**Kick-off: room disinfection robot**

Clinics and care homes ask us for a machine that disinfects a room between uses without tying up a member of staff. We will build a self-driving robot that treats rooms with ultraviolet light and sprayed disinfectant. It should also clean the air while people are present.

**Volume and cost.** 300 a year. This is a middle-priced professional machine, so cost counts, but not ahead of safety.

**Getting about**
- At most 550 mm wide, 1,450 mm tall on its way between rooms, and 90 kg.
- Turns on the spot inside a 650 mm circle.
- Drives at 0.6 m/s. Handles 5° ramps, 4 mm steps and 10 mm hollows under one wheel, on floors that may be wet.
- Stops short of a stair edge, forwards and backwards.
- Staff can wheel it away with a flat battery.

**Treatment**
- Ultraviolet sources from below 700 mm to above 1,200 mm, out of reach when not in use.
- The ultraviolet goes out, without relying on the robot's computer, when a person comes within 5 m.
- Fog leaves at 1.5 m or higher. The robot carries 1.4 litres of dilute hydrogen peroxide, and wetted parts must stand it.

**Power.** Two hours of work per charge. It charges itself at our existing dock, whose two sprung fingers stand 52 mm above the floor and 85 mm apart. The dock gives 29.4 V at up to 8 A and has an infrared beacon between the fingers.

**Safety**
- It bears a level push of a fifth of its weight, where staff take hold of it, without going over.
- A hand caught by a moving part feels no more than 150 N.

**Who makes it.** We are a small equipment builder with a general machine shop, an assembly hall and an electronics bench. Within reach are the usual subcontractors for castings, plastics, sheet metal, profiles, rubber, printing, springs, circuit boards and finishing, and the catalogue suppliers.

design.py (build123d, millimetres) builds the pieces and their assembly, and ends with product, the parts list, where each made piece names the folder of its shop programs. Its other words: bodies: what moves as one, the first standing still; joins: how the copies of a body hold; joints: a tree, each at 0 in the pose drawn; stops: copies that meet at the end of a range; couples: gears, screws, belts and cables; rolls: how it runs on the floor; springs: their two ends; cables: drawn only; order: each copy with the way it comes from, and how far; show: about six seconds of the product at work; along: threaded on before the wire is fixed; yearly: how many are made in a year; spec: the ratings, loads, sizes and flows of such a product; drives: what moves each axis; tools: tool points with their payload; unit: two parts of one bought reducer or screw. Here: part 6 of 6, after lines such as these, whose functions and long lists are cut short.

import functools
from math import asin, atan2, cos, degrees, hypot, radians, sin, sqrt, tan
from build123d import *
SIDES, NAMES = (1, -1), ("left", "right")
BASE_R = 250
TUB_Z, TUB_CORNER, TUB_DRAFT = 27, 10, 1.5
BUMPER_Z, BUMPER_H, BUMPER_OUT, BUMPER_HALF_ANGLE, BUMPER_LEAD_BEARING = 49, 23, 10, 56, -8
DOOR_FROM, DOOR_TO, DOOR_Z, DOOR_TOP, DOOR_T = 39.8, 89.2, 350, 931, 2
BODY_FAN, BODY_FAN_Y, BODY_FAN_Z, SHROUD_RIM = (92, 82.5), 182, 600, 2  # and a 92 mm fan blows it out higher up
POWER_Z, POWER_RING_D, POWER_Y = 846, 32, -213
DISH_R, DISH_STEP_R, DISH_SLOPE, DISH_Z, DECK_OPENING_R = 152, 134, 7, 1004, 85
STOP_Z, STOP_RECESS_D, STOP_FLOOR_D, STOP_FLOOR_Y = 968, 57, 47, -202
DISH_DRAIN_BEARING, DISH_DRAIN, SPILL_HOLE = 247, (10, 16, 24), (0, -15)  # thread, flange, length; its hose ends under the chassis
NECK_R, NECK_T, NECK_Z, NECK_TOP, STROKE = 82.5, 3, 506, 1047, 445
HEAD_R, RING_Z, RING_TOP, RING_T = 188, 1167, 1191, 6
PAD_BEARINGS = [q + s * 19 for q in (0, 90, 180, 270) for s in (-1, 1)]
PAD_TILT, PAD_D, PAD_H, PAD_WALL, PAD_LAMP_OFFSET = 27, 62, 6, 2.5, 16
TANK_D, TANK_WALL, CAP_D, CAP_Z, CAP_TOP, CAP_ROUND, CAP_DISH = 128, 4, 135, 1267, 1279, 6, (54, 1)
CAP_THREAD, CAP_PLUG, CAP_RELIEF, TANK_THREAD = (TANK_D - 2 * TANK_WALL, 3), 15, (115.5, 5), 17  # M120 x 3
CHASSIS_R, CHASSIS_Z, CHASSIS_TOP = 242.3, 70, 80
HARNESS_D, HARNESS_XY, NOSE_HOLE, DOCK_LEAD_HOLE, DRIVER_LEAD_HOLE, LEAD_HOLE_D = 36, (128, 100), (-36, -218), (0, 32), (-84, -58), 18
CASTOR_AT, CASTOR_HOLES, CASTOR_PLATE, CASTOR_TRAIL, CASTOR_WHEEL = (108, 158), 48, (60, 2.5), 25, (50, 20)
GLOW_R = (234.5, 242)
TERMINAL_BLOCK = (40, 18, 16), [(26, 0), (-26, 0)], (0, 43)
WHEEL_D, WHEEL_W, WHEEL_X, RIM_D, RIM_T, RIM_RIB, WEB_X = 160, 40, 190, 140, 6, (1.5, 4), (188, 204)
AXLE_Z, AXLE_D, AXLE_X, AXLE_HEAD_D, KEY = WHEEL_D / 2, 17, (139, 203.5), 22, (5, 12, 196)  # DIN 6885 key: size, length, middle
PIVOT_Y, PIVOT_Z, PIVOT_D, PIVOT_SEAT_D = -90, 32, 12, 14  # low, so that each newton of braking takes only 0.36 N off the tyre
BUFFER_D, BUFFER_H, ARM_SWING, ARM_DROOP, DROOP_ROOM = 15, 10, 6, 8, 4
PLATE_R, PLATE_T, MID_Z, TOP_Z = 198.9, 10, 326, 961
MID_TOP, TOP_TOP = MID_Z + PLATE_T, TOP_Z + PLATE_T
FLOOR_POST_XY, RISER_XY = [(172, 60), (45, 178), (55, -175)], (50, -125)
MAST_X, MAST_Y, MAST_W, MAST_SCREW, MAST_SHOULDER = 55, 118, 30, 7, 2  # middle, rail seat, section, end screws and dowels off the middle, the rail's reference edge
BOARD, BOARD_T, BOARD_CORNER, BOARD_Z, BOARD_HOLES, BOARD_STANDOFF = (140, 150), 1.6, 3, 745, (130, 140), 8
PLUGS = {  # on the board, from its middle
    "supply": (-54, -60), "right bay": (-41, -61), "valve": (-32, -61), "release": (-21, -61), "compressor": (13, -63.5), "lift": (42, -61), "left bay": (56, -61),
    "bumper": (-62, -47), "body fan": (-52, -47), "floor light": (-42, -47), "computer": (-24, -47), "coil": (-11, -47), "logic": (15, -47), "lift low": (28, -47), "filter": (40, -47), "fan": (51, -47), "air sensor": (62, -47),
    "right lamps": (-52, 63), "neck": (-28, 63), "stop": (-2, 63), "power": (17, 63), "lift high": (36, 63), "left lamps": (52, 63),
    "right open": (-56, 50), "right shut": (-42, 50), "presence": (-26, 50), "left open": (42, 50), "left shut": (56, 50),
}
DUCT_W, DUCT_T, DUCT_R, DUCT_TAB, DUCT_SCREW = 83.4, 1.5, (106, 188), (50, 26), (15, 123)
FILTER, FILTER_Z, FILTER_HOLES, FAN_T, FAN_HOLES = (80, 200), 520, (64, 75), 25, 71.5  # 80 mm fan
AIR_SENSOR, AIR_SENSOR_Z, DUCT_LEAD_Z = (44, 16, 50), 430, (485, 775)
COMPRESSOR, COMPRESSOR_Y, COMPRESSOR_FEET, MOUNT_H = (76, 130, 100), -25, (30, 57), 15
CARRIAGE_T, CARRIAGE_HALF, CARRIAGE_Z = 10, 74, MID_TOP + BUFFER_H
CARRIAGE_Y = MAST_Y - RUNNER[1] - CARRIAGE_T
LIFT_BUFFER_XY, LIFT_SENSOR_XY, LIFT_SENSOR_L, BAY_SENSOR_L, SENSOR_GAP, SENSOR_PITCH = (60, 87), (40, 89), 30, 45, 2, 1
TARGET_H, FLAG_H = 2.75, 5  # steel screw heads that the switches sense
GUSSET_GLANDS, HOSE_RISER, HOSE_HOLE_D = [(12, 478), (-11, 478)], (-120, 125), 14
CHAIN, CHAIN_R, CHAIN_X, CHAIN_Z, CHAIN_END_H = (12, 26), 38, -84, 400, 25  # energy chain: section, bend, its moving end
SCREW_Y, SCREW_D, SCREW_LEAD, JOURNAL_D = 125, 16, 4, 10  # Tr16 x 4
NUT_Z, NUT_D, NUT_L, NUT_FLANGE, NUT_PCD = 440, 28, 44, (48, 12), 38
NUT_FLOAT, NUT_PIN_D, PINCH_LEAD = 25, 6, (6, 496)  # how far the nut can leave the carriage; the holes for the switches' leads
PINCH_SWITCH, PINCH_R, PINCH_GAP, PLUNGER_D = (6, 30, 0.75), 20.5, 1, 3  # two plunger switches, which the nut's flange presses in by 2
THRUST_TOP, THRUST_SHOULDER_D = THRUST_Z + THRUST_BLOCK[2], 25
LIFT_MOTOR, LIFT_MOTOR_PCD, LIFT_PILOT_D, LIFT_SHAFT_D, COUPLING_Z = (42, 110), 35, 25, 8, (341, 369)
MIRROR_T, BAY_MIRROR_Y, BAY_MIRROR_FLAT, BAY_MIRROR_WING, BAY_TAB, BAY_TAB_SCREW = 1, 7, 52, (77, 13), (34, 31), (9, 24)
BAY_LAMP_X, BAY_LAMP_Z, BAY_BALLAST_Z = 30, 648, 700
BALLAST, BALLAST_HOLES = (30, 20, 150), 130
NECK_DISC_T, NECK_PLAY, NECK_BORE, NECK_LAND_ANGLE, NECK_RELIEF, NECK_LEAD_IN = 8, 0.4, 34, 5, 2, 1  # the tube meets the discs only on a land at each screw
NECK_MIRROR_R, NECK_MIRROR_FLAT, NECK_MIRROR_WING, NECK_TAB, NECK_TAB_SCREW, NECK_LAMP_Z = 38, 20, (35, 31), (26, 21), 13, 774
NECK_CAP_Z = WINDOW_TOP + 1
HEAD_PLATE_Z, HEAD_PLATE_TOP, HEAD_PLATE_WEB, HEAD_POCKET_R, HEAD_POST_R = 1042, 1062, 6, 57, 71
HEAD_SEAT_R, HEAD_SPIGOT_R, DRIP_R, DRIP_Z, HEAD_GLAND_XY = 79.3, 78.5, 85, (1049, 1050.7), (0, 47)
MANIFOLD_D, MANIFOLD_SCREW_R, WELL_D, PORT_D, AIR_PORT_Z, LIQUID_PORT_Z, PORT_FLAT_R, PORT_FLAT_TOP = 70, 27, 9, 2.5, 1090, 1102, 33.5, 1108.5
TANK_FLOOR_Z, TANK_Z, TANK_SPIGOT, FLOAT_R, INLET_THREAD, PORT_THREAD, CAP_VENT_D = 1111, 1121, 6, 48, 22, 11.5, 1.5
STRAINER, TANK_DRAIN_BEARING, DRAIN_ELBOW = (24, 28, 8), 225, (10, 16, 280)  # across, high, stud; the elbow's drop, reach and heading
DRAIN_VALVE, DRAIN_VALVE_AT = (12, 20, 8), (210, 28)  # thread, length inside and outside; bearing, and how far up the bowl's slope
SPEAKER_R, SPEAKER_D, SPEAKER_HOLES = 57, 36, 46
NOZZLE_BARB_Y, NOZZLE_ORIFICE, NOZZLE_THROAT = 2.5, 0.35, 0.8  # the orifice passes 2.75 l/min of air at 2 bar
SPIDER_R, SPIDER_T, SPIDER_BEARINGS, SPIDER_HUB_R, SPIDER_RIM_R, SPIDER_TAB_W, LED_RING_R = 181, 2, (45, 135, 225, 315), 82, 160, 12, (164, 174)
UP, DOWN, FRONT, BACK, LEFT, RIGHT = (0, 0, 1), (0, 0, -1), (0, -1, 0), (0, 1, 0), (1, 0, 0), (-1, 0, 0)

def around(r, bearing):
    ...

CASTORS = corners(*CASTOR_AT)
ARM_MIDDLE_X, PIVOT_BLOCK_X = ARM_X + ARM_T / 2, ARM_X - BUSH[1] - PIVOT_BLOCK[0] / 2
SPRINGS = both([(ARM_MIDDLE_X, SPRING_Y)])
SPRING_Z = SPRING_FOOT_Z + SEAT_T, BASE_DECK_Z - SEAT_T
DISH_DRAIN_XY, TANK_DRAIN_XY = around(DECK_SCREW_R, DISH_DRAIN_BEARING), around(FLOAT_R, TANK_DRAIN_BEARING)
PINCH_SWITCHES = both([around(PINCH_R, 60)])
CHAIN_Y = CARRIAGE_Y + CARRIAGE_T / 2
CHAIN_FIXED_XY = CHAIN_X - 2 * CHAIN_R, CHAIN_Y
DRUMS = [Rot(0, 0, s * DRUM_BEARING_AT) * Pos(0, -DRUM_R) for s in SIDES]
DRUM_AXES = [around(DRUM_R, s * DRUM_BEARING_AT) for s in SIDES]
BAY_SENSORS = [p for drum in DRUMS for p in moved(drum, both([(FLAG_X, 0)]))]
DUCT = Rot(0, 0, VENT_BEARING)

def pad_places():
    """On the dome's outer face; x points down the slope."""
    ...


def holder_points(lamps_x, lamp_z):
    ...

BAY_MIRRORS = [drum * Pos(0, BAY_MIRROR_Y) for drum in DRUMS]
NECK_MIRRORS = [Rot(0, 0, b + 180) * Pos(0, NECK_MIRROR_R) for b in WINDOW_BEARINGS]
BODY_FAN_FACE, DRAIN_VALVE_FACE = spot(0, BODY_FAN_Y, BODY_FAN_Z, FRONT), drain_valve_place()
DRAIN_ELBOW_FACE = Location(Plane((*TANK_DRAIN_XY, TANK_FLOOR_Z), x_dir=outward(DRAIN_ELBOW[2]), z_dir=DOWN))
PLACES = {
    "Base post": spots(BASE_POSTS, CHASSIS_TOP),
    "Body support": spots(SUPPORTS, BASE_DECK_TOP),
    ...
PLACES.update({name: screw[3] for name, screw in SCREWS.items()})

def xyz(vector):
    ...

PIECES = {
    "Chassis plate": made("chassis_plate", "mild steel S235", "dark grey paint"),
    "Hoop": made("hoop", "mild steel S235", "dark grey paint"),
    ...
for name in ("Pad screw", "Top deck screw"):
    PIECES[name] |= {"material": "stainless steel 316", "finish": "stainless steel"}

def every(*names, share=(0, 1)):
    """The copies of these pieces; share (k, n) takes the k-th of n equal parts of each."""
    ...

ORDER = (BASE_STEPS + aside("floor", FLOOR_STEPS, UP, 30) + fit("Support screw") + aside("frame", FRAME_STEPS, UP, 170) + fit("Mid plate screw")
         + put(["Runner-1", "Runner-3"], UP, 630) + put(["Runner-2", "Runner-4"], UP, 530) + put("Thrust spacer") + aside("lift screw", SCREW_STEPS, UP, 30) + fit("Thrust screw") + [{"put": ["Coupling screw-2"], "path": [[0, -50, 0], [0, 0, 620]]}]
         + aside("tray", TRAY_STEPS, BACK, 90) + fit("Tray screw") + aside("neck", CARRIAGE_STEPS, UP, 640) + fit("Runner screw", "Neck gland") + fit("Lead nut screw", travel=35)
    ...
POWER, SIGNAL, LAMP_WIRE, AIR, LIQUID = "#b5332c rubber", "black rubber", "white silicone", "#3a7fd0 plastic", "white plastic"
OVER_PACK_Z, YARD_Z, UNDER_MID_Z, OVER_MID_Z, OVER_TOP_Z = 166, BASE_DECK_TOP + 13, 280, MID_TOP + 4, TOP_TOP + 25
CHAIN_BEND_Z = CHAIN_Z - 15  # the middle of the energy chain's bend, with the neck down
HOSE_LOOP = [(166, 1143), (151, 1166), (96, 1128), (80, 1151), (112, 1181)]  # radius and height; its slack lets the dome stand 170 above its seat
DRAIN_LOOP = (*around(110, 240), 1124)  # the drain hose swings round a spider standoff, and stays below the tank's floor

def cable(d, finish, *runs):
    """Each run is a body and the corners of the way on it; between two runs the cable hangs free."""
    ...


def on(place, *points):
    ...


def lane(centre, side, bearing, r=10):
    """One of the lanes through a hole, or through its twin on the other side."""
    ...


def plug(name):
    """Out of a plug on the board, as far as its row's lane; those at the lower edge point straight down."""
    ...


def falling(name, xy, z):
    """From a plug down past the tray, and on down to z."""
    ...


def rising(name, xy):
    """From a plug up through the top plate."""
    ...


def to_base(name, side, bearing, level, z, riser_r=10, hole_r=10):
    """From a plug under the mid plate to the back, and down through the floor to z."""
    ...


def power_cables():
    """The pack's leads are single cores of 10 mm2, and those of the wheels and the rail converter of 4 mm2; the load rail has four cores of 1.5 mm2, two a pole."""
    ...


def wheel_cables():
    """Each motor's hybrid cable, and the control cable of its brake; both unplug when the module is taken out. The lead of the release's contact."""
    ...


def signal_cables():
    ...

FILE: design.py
def floor_cables():
    nose_x, nose_y = NOSE_HOLE
    bumper, glow, strip_z = to_base("bumper", -1, 0, UNDER_MID_Z + 6, 205), to_base("floor light", -1, 180, UNDER_MID_Z + 2, 226), BUMPER_Z + BUMPER_H / 2
    cables = [
        cable(3, SIGNAL, ("frame", *bumper, (-100, -150, 200), (nose_x + 3, nose_y, 200), (nose_x + 3, nose_y, strip_z - 3), *[(*around(r, BUMPER_LEAD_BEARING), strip_z) for r in (BASE_R - 12, BASE_R - 0.6)])),
        cable(3, SIGNAL, ("frame", *glow, (-152, 104, 200), (-106, -150, 200), (nose_x - 3, nose_y, 200), (nose_x - 3, nose_y, 55), (*around(sum(GLOW_R) / 2, -14), 55), (*around(sum(GLOW_R) / 2, -14), CHASSIS_Z - 2.5))),
        cable(5, POWER, ("frame", *falling("compressor", lane(RISER_XY, 1, 240), UNDER_MID_Z + 10), (18, -100, UNDER_MID_Z + 10), (18, COMPRESSOR_Y - 48, UNDER_MID_Z + 10))),
        cable(3, SIGNAL, ("frame", *falling("valve", lane(RISER_XY, -1, 0), UNDER_MID_Z + 8), (-64, -60, UNDER_MID_Z + 8), (-64, 25, UNDER_MID_Z + 8))),
        cable(3, SIGNAL, ("frame", *falling("body fan", (-72, -100), OVER_MID_Z), (-79, -30, OVER_MID_Z), (-79, 160, OVER_MID_Z), (-25, 168, OVER_MID_Z), (-25, 168, BODY_FAN_Z - BODY_FAN[0] / 2))),
        cable(8, LIQUID, ("frame", (*DISH_DRAIN_XY, DISH_Z - DISH_DRAIN[2]), (*DISH_DRAIN_XY, 152), (DISH_DRAIN_XY[0], -10, 148), (*SPILL_HOLE, 135), (*SPILL_HOLE, TUB_Z))),
        cable(5, SIGNAL, ("frame", *falling("lift", lane(RISER_XY, 1, 120), UNDER_MID_Z), (62, SCREW_Y, UNDER_MID_Z - 6), (LIFT_MOTOR[0] / 2 - 1, SCREW_Y, UNDER_MID_Z - 6))),
        cable(3, SIGNAL, ("frame", *falling("lift low", lane(RISER_XY, 1, 0), UNDER_MID_Z + 7), (54, 50, UNDER_MID_Z + 7), (*LIFT_SENSOR_XY, UNDER_MID_Z + 7), (*LIFT_SENSOR_XY, CARRIAGE_Z - TARGET_H - SENSOR_GAP - LIFT_SENSOR_L))),
        cable(4, SIGNAL, ("frame", *plug("stop"), (0, -174, 860), (0, -136, 920), (0, -136, STOP_Z), (0, STOP_FLOOR_Y + 46, STOP_Z))),
        cable(3, SIGNAL, ("frame", *plug("power")[:1], (PLUGS["power"][0], -164, BOARD_Z + PLUGS["power"][1]), (0, -164, POWER_Z), (0, POWER_Y + 36, POWER_Z))),
        cable(3, SIGNAL, ("frame", *rising("lift high", lane(RISER_XY, 1, 180)), (66, -72, OVER_TOP_Z), (98, -20, OVER_TOP_Z), (88, 42, OVER_TOP_Z), (*LIFT_SENSOR_XY, OVER_TOP_Z), (*LIFT_SENSOR_XY, NECK_Z + STROKE + TARGET_H + SENSOR_GAP + LIFT_SENSOR_L))),
    ]
    face = -DUCT_R[0] - DUCT_T - 9
    for name, x, z, end in (("air sensor", -3.2, DUCT_LEAD_Z[0] - 1, AIR_SENSOR_Z + AIR_SENSOR[2] / 2), ("filter", 3.2, DUCT_LEAD_Z[0] + 1, FILTER_Z), ("fan", 0, DUCT_LEAD_Z[1], FILTER_Z + FILTER[1] + DUCT_T + FAN_T)):
        behind = on(DUCT, (x, -93 + 3 * (x == 0), OVER_MID_Z), (x, -93 + 3 * (x == 0), z), (x, face, z), (x, face, end))
        cables += [cable(3, SIGNAL, ("frame", *falling(name, (68 + 1.2 * x, -100), OVER_MID_Z), *behind))]
    return cables


def bay_cables(k):
    side, name, drum, mirror = SIDES[k], NAMES[k], DRUMS[k], BAY_MIRRORS[k]
    axis, motor_z, behind, (low, high) = DRUM_AXES[k], MID_Z - 17, -MIRROR_T - 11, (BAY_BALLAST_Z + s * BALLAST[2] / 2 for s in (-1, 1))
    cables = [
        cable(4, SIGNAL, ("frame", *falling(f"{name} bay", lane(RISER_XY, side, 210 - 30 * side), motor_z), *on(drum, (0, 119, motor_z), (0, 96, motor_z)))),
        cable(4, POWER, ("frame", *rising(f"{name} lamps", lane(RISER_XY, side, 120)), (*axis, OVER_TOP_Z), (*axis, TOP_TOP)), (f"{name} bay", (*axis, DOOR_TOP - 40), (*axis, high))),
    ]
    for end, bearing, xy in zip(("shut", "open"), (60, 0), sorted(BAY_SENSORS[2 * k:2 * k + 2], key=lambda p: p[1], reverse=True)):
        cables += [cable(3, SIGNAL, ("frame", *rising(f"{name} {end}", lane(RISER_XY, side, bearing)), (*xy, OVER_TOP_Z), (*xy, DOOR_TOP + FLAG_H + SENSOR_GAP + BAY_SENSOR_L)))]
    for x, z in holder_points((BAY_LAMP_X, -BAY_LAMP_X), BAY_LAMP_Z):
        start, way = (high, 1) if z > high else (low, -1)
        cables += [cable(2.5, LAMP_WIRE, (f"{name} bay", *on(mirror, (x / 3, behind, start), (x / 3, behind, start + 10 * way), (x, behind, start + 40 * way), (x, behind, z), (x, -2, z))))]
    return cables


def neck_cables():
    (lead_in, turn_z), (hose_in, _) = GUSSET_GLANDS
    fixed_x, lead_y, hose_y, mid_stroke = CHAIN_FIXED_XY[0], CHAIN_Y - 3.5, CHAIN_Y + 3.5, CHAIN_BEND_Z + STROKE / 2 + 5
    block_y, cap_top = TERMINAL_BLOCK[2][1], NECK_CAP_Z + NECK_DISC_T
    block_top, (pinch_x, pinch_z) = cap_top + TERMINAL_BLOCK[0][2], PINCH_LEAD
    cables = [
        cable(6, AIR, ("frame", (-32, -45, 278), (-74, -45, 278), (-74, 25, 278))),
        cable(CHAIN[0], "black plastic", ("frame", (*CHAIN_FIXED_XY, TOP_Z - CHAIN_END_H), (*CHAIN_FIXED_XY, mid_stroke)), ("neck", (CHAIN_X, CHAIN_Y, CHAIN_BEND_Z), (CHAIN_X, CHAIN_Y, CHAIN_Z))),
        cable(6, AIR, ("frame", (-70, 65, 290), (-70, HOSE_RISER[1], 290), (*HOSE_RISER, 290), (*HOSE_RISER, OVER_TOP_Z), (fixed_x, hose_y, OVER_TOP_Z), (fixed_x, hose_y, mid_stroke)),
              ("neck", (CHAIN_X, hose_y, CHAIN_BEND_Z), (CHAIN_X, hose_y, turn_z + 14), (CHAIN_X - 6, hose_in, turn_z), (0, hose_in, turn_z), (0, hose_in, NECK_CAP_Z), (0, 0, cap_top + 45), (0, 0, HEAD_PLATE_TOP - 16))),
        cable(6.5, SIGNAL, ("frame", *rising("neck", lane(RISER_XY, -1, 240)), (-74, -74, OVER_TOP_Z), (fixed_x, lead_y, OVER_TOP_Z), (fixed_x, lead_y, mid_stroke)),
              ("neck", (CHAIN_X, lead_y, CHAIN_BEND_Z), (CHAIN_X, lead_y, turn_z - 14), (CHAIN_X + 4, lead_in, turn_z), (0, lead_in, turn_z), (0, lead_in, NECK_Z + 40), (0, -3, NECK_Z + 120), (0, -3, cap_top + 12), (0, block_y - 9, cap_top + 12))),
    ]
    for s, (x, y) in zip(SIDES, PINCH_SWITCHES):
        way = [(x, SCREW_Y + y, NUT_Z + PINCH_GAP + PINCH_SWITCH[1]), (x, SCREW_Y + y, pinch_z), (s * pinch_x, CARRIAGE_Y + 20, pinch_z), (s * pinch_x, 60, pinch_z), (s * 8, 0, pinch_z)]
        cables += [cable(3, SIGNAL, ("neck", *way, (s * 8, 0, cap_top + 12), (s * 14, block_y - 9, cap_top + 12)))]
    behind, (low, high) = -MIRROR_T - 11, (NECK_LAMP_Z + s * BALLAST[2] / 2 for s in (-1, 1))
    for mirror, x, bearing in zip(NECK_MIRRORS, (0, 8, -8), (310, 135, 250)):
        bore = around(11, bearing)
        cables += [cable(3, POWER, ("neck", (x, block_y - 4, block_top), (x, block_y - 4, block_top + 12), (*bore, block_top + 12), (*bore, NECK_CAP_Z - 30), *on(mirror, (9, behind, high + 30), (9, behind, high))))]
        cables += [cable(2.5, LAMP_WIRE, ("neck", *on(mirror, (0, behind, high if z > high else low), (0, behind, z), (0, -2, z)))) for _, z in holder_points((0,), NECK_LAMP_Z)]
    return cables


def head_cables():
    block_top, over_gland, low = NECK_CAP_Z + NECK_DISC_T + TERMINAL_BLOCK[0][2], HEAD_PLATE_TOP + 36, HEAD_PLATE_TOP + 13
    speaker, level, light = ([(*lane(HEAD_GLAND_XY, 1, bearing, 1.75), z) for z in (block_top, over_gland)] for bearing in (240, 120, 0))
    pads, float_xy, ring_z = pad_places(), around(FLOAT_R, 135), RING_Z + SPIDER_T + 3
    cables = [
        cable(3, SIGNAL, ("neck", *speaker, (-5, 70, over_gland), (-5, 70, low), (-45, 38, low), (-56, -20, low), (2 - SPEAKER_D / 2, 8 - SPEAKER_R, HEAD_PLATE_TOP + 6))),
        cable(3, SIGNAL, ("neck", *level, (5, 70, over_gland), (5, 70, low), (*float_xy, low), (*float_xy, TANK_FLOOR_Z - 2))),
        cable(6, LIQUID, ("neck", *on(DRAIN_ELBOW_FACE, *[(DRAIN_ELBOW[1] + x, 0, DRAIN_ELBOW[0]) for x in (0, 16)]), DRAIN_LOOP, *on(DRAIN_VALVE_FACE, *[(0, 0, -DRAIN_VALVE[1] - z) for z in (24, 0)]))),
        cable(3, SIGNAL, ("neck", *light, (0, 85, over_gland + 6), (0, 135, ring_z), (0, LED_RING_R[0], ring_z))),
        cable(3, SIGNAL, ("neck", *on(pads[-1], (PAD_LAMP_OFFSET, 1.5, -10), (PAD_LAMP_OFFSET, 1.5, -22)), *[(*around(r, b), ring_z + 3) for r, b in ((134, 312), (136, 332), (158, 332), (156, 314), (148, 298))], (*around(LED_RING_R[0], 298), ring_z - 1))),
    ]
    for one, other in zip(pads, pads[1:]):
        cables += [cable(3, SIGNAL, ("neck", *on(one, (PAD_LAMP_OFFSET, 1.5, -10), (PAD_LAMP_OFFSET, 1.5, -22)), *on(other, (PAD_LAMP_OFFSET, -1.5, -22), (PAD_LAMP_OFFSET, -1.5, -10))))]
    for bearing, pad in zip(PAD_BEARINGS, pads):
        for finish, z, r, y in ((AIR, AIR_PORT_Z, 78, NOZZLE_BARB_Y), (LIQUID, LIQUID_PORT_Z, 97, -NOZZLE_BARB_Y)):
            way = [(PORT_FLAT_R + 15, 0, z), (r, y, z), *[(radius, y, height) for radius, height in HOSE_LOOP]]
            cables += [cable(4, finish, ("neck", *on(Rot(0, 0, bearing - 90), *way), *on(pad, (0, y, -24))))]
    return cables


# Rails. The pack gives 21 to 29.4 V through its own 60 A fuse; a long press of the power button turns it on or off, and the dock contacts feed its charging port
#   Pack, 30 A: fuse -> contactor, first pole -> wheel driver (2 x 15 A peak), which takes 18 to 48 V.
#   Pack, 25 A: fuse -> rail converter, which holds 24 V over the pack's whole range.
#   24 V, 17 A: rail converter -> contactor, second pole -> the board's load rail, on a plug with two contacts of 23 A a pole, with a 10 A blade fuse for the compressor and a resettable fuse each for the motors and three lamp groups.
#   24 V, 3 A: the rail converter's second output -> the board's logic rail: sensors, valve, filter, both fans, lights and the contactor's coil.
#   12 V, 5 A: pack -> 5 A fuse -> converter -> computer, which feeds the lidar (12 V) and the depth camera (USB).
#   5 V, 0.5 A: step-down converter on the board's logic rail.
# Drivers and inputs, each on the cable of its name in PLUGS unless another is given
#   Wheel motors, their brakes and encoders: wheel driver, one hybrid cable each; CAN from the computer. The knob at the back frees both brakes without power, and opens its contact.
#   Cliff sensors at the front; rear sensors and dock receiver at the back: two chains of leads with 24 V and CAN, from the wheel driver, which stops by itself at a drop.
#   Contactor coil: a board output through the brake release's contact, both contacts of the stop button and a relay that holds itself. Either cuts all motors, lamps and fog, and the stop drops the brakes;
#   the relay falls with it, and only a short press of the power button picks it up again.
#   Presence sensors: they get the wheels' speeds by CAN, and so tell a person from the passing room. Their four contacts in series hold the relay that feeds all lamps:
#   a person, a broken lead or lost speeds put them out without the processor.
#   Pinch switches: in series they hold a relay in the lift motor's lead; a diode across its contact lets the neck still rise.
#   Lift motor and encoder, bay motors: three H-bridges with current limits. Six proximity switches: inputs with dividers. Bumper: an analogue input that also sees its end resistor.
#   Compressor, air valve, plasma filter, both fans, each bay's ballast: low-side switches on the board. Floor light: a data output.
#   Air sensor and computer: CAN. Power button: the pack's on-off input by a lead of its own; its lamp and its second contact go to the board.
#   Neck ballasts, LED ring with the pilot lamps, speaker, float switch and pinch switches: the neck cable, through the energy chain to the terminal block.
# Air, 22 of the compressor's 28 l/min at 2 bar: compressor -> valve -> energy chain -> manifold -> 8 nozzles. Liquid, 1 l/h: tank -> strainer -> manifold -> 8 nozzles.
# The tank drains by the valve at the back of the head; what is spilt into the deck's dish runs down a hose and out under the chassis.
CABLES = power_cables() + wheel_cables() + signal_cables() + floor_cables() + bay_cables(0) + bay_cables(1) + neck_cables() + head_cables()


BODIES = {"frame": ["Chassis plate-1"]}
JOINTS, STOPS, DRIVES = [], [], []
for k, (side, name) in enumerate(zip(SIDES, NAMES)):
    mine = functools.partial(every, share=(k, 2))
    BODIES[f"{name} arm"] = mine("Swing arm", "Pivot pin", "Pivot clip", "Droop pin", "Wheel housing", "Wheel motor", "Gearbox screw", "Wheel bearing outer") + [f"Spring seat-{k + 1}", f"Seat screw-{k + 1}"]
    BODIES[f"{name} wheel"] = mine("Axle", "Axle key", "Wheel motor shaft", "Wheel bearing inner", "Bearing spacer", "Hub spacer", "Wheel hub", "Tyre", "Hub washer", "Hub screw")
    BODIES[f"{name} bay"] = mine("Door", "Drum plate", "Drum tube", "Lower stub", "Upper stub", "Stub screw", "Stub set screw", "Flag screw", "Striker screw", "Bay motor shaft", "Lower bearing inner", "Upper bearing inner",
                                 "Bay reflector", "Bay tab screw", "Bay lamp", "Bay lamp holder", "Bay holder screw", "Bay ballast", "Bay ballast screw")
    JOINTS += [
        {"name": f"{name} arm", "type": "hinge", "on": "frame", "moves": f"{name} arm", "at": [side * PIVOT_BLOCK_X, PIVOT_Y, PIVOT_Z], "axis": LEFT, "range": [-ARM_DROOP, ARM_SWING]},  # 9 mm over a sill, 13 into a dip
        {"name": f"{name} wheel", "type": "hinge", "on": f"{name} arm", "moves": f"{name} wheel", "at": [side * WHEEL_X, 0, AXLE_Z], "axis": LEFT},
        {"name": f"{name} bay", "type": "hinge", "on": "frame", "moves": f"{name} bay", "at": xyz((*DRUM_AXES[k], MID_TOP)), "axis": [0, 0, side], "range": [0, 180]},
    ]
    STOPS += [{"joint": f"{name} arm", "at": at, "between": mine(*pair)} for at, pair in ((ARM_SWING, ("Swing arm", "Arm buffer")), (-ARM_DROOP, ("Droop pin", "Pivot block")))]
    STOPS += [{"joint": f"{name} bay", "at": at, "between": [f"Striker screw-{k + 1}", f"Bay stop-{2 * k + n}"]} for n, at in ((1, 0), (2, 180))]
    DRIVES += [
        {"joint": f"{name} wheel", "by": mine("Wheel motor", "Wheel motor shaft"), "rated": 6, "peak": 15, "speed": 432, "brake": True},  # 0.6 m/s; its spring and own weight press the tyre down with 150 N
        {"joint": f"{name} bay", "by": mine("Bay motor", "Bay motor shaft"), "rated": 2, "peak": 2.8, "speed": 36},  # peak at the board's limit of 0.6 A
    ]
for k, (x, y) in enumerate(CASTORS, 1):
    BODIES[f"castor {k}"], BODIES[f"castor wheel {k}"] = [f"Castor fork-{k}"], [f"Castor wheel-{k}"]
    JOINTS += [
        {"name": f"castor {k}", "type": "hinge", "on": "frame", "moves": f"castor {k}", "at": [x, y, CHASSIS_Z - 5], "axis": UP},
        {"name": f"castor wheel {k}", "type": "hinge", "on": f"castor {k}", "moves": f"castor wheel {k}", "at": [x, y + CASTOR_TRAIL, CASTOR_WHEEL[0] / 2], "axis": LEFT},
    ]
for k, place in enumerate(PLACES["Tip wheel"], 1):
    BODIES[f"tip wheel {k}"] = [f"Tip wheel-{k}"]
    JOINTS += [{"name": f"tip wheel {k}", "type": "hinge", "on": "frame", "moves": f"tip wheel {k}", "at": xyz(place.position), "axis": LEFT}]
BODIES["lift screw"] = every("Lead screw", "Coupling", "Coupling screw", "Lift motor shaft", "Thrust bearing inner", "Thrust nut", "Top bearing inner")
BODIES["neck"] = every(
    "Runner", "Runner screw", "Carriage plate", "Target screw", "Gusset", "Gusset screw", "Neck gland", "Nut bracket", "Nut bracket screw", "Pinch switch", "Pinch plunger", "Pinch nut", "Chain moving end",
    "Neck foot", "Neck foot screw", "Neck reflector", "Reflector nut", "Reflector tie", "Tie screw", "Head gland", "Pad screw", "Neck seal", "Strainer", "Drain elbow", "Drain valve", "Drain valve nut",
    "Neck lamp", "Neck lamp holder", "Neck holder screw", "Neck ballast", "Neck ballast screw", "Neck tab screw", "Neck cap", "Terminal block", "Terminal block screw", "Neck tube", "Neck tube screw", "Head standoff", "Head plate", "Head plate screw",
    "Manifold", "Manifold screw", "Tank wall", "Float switch", "Port fitting", "Air inlet", "Speaker", "Speaker screw", "Head bowl", "Bowl screw", "Spider standoff", "Head spider", "Spider screw", "LED ring",
    "Light ring", "Ring screw", "Head dome", "Nozzle pad", "Nozzle", "Nozzle nut", "Pilot lamp", "Pilot nut", "Ring nut", "Tank seal") + every("Chain screw", share=(0, 2))
BODIES["lead nut"], BODIES["cap"] = every("Lead nut", "Lead nut screw"), every("Filler cap", "Cap seal")
JOINTS += [
    {"name": "lift", "type": "slide", "on": "frame", "moves": "neck", "at": [0, MAST_Y, NUT_Z], "axis": UP, "range": [0, STROKE]},
    {"name": "lift screw", "type": "hinge", "on": "frame", "moves": "lift screw", "at": [0, SCREW_Y, THRUST_TOP], "axis": UP},
    {"name": "nut float", "type": "slide", "on": "neck", "moves": "lead nut", "at": [0, SCREW_Y, NUT_Z], "axis": UP, "range": [-NUT_FLOAT, 0], "after": {"lift": 100}, "holds_by": ["Lead nut-1", "Lead screw-1"]},  # the screw carries the nut, and the neck rests on it
    {"name": "cap", "type": "screw", "on": "neck", "moves": "cap", "at": [0, 0, CAP_Z], "axis": UP, "pitch": CAP_THREAD[1], "range": [0, 360 * CAP_PLUG / CAP_THREAD[1]], "comes_out": True, "holds_by": ["Cap seal-1", "Tank wall-1"]},
]
STOPS += [{"joint": "lift", "at": 0, "between": ["Carriage plate-1", "Lift buffer-1"]}, {"joint": "lift", "at": STROKE, "between": ["Carriage plate-1", "Lift buffer-3"]},
          {"joint": "nut float", "at": 0, "between": ["Lead nut-1", "Nut bracket-1"]}, {"joint": "nut float", "at": -NUT_FLOAT, "between": ["Lead nut screw-1", "Nut bracket-1"]},
          {"joint": "cap", "at": 0, "between": ["Filler cap-1", "Tank wall-1"]}]
DRIVES += [{"joint": "lift", "by": every("Lift motor", "Lift motor shaft"), "rated": 200, "peak": 200, "speed": 20}]  # 300 rpm on a self-locking Tr16 x 4; the board's limit of about 0.8 A holds the peak to the rated force, and is set with the screw freshly greased


def joined(some, others, how):
    """Joins each copy of one piece to its share of the other's copies."""
    some, others = every(some), every(others)
    return [[copy, others[k * len(others) // len(some)], how] for k, copy in enumerate(some)]


JOINS = [
    *joined("Hoop", "Chassis plate", "weld"),  # MIG stitches
    *joined("Drum plate", "Door", "weld"), *joined("Drum plate", "Drum tube", "weld"),  # TIG stitches
    *joined("Tank wall", "Manifold", "weld"),  # hot-plate weld
    *joined("Dark band", "Hoop", "glue"), *joined("Waist ring", "Hoop", "glue"), *joined("Bumper strip", "Base tub", "glue"), *joined("Tub stud", "Base tub", "glue"), *joined("Floor light", "Chassis plate", "glue"),
    *joined("Shell lug", "Front shell", "glue"), *joined("Camera window", "Lower panel", "glue"), *joined("Neck wiper", "Top deck", "glue"), *joined("Hatch pad", "Battery hatch", "glue"),
    *joined("Baffle seal", "Rear shell", "glue"), *joined("Duct seal", "Rear shell", "glue"),
    *joined("Fan shroud", "Rear shell", "glue"), *joined("Neck seal", "Head plate", "glue"),
    *joined("Brow", "Top deck", "glue"), *joined("Cover foam", "Hoop", "glue"), *joined("Light ring", "Head dome", "glue"), *joined("LED ring", "Head spider", "glue"),
    *joined("Pivot pin", "Swing arm", "press"), *joined("Pivot bush", "Pivot block", "press"), *joined("Droop pin", "Swing arm", "press"), *joined("Pivot dowel", "Pivot block", "press"),
    *[[dowel, f"Mast-{k // 2 % 2 + 1}", "press"] for k, dowel in enumerate(every("Mast dowel"))],
    *joined("Tyre", "Wheel hub", "press"), *joined("Tank seal", "Tank wall", "press"), *joined("Cap seal", "Filler cap", "press"),  # they are stretched on
    *joined("Wheel bearing outer", "Wheel housing", "press"), *joined("Wheel bearing inner", "Axle", "press"),
    *joined("Lower bearing inner", "Lower stub", "press"),
    *joined("Upper bearing outer", "Top plate", "press"), *joined("Top bearing outer", "Top plate", "press"),
    *joined("Reflector nut", "Neck reflector", "press"), *joined("Board standoff", "Board tray", "press"),
    *joined("Hatch nut", "Hoop", "press"), *joined("Cover standoff", "Hoop", "press"), *joined("Bracket nut", "Slot bracket", "press"), *joined("Ring nut", "Head spider", "press"),
    *joined("Pivot clip", "Pivot pin", "snap"), *joined("Dock clip", "Dock contact", "snap"),
    *joined("Bay lamp holder", "Bay lamp", "clamp"), *joined("Neck lamp holder", "Neck lamp", "clamp"),  # a quarter turn wedges the pins between spring contacts
]

FLOWS = [
    {"of": "air", "bar": 2, "in": [0, 0, HEAD_PLATE_TOP - 10], "out": xyz((*around(MANIFOLD_D / 2 + 10, PAD_BEARINGS[0]), AIR_PORT_Z)), "bore": 1.5},
    {"of": "water", "bar": 0, "in": [0, 0, (TANK_Z + CAP_Z) / 2], "out": xyz((*around(MANIFOLD_D / 2 + 10, PAD_BEARINGS[0]), LIQUID_PORT_Z)), "bore": 1.5},
]

product = {
    "name": "Disinfection spraying mobile robot",
    "yearly": 300,
    "pieces": PIECES,
    "bodies": BODIES,
    "joins": JOINS,
    "joints": JOINTS,
    "stops": STOPS,
    "couples": [{"follows": "lift screw", "drive": "lift", "ratio": -360 / SCREW_LEAD, "between": ["Lead screw-1", "Lead nut-1"], "unit": True}],
    "springs": [{"copy": f"Wheel spring-{k + 1}", "from": [f"{NAMES[k]} arm", [x, y, SPRING_Z[0]]], "to": ["frame", [x, y, SPRING_Z[1]]]} for k, (x, y) in enumerate(SPRINGS)],
    "drives": DRIVES,
    "tools": [{"on": "Manifold-1", "at": [0, 0, (TANK_Z + CAP_Z) / 2], "payload_kg": 1.5}],
    "rolls": {"along": FRONT, "wheels": [[f"{name} wheel", f"Tyre-{k}"] for k, name in enumerate(NAMES, 1)] + [[f"castor wheel {k}", f"Castor wheel-{k}"] for k in range(1, 5)]},
    "cables": CABLES,
    "order": ORDER,
    "show": [
        {"move": {"roll": 400}, "seconds": 1.5},
        {"move": {"lift": STROKE}, "seconds": 2},
        {"move": {"left bay": 180, "right bay": 180}, "seconds": 1.5},
        {"light": True, "seconds": 0.5},
        {"move": {"roll": 800}, "seconds": 1.5},
    ],
    "spec": {"grams": 80000, "volts": 25.9, "watts": 450, "run_hours": 2, "flows": FLOWS},
}
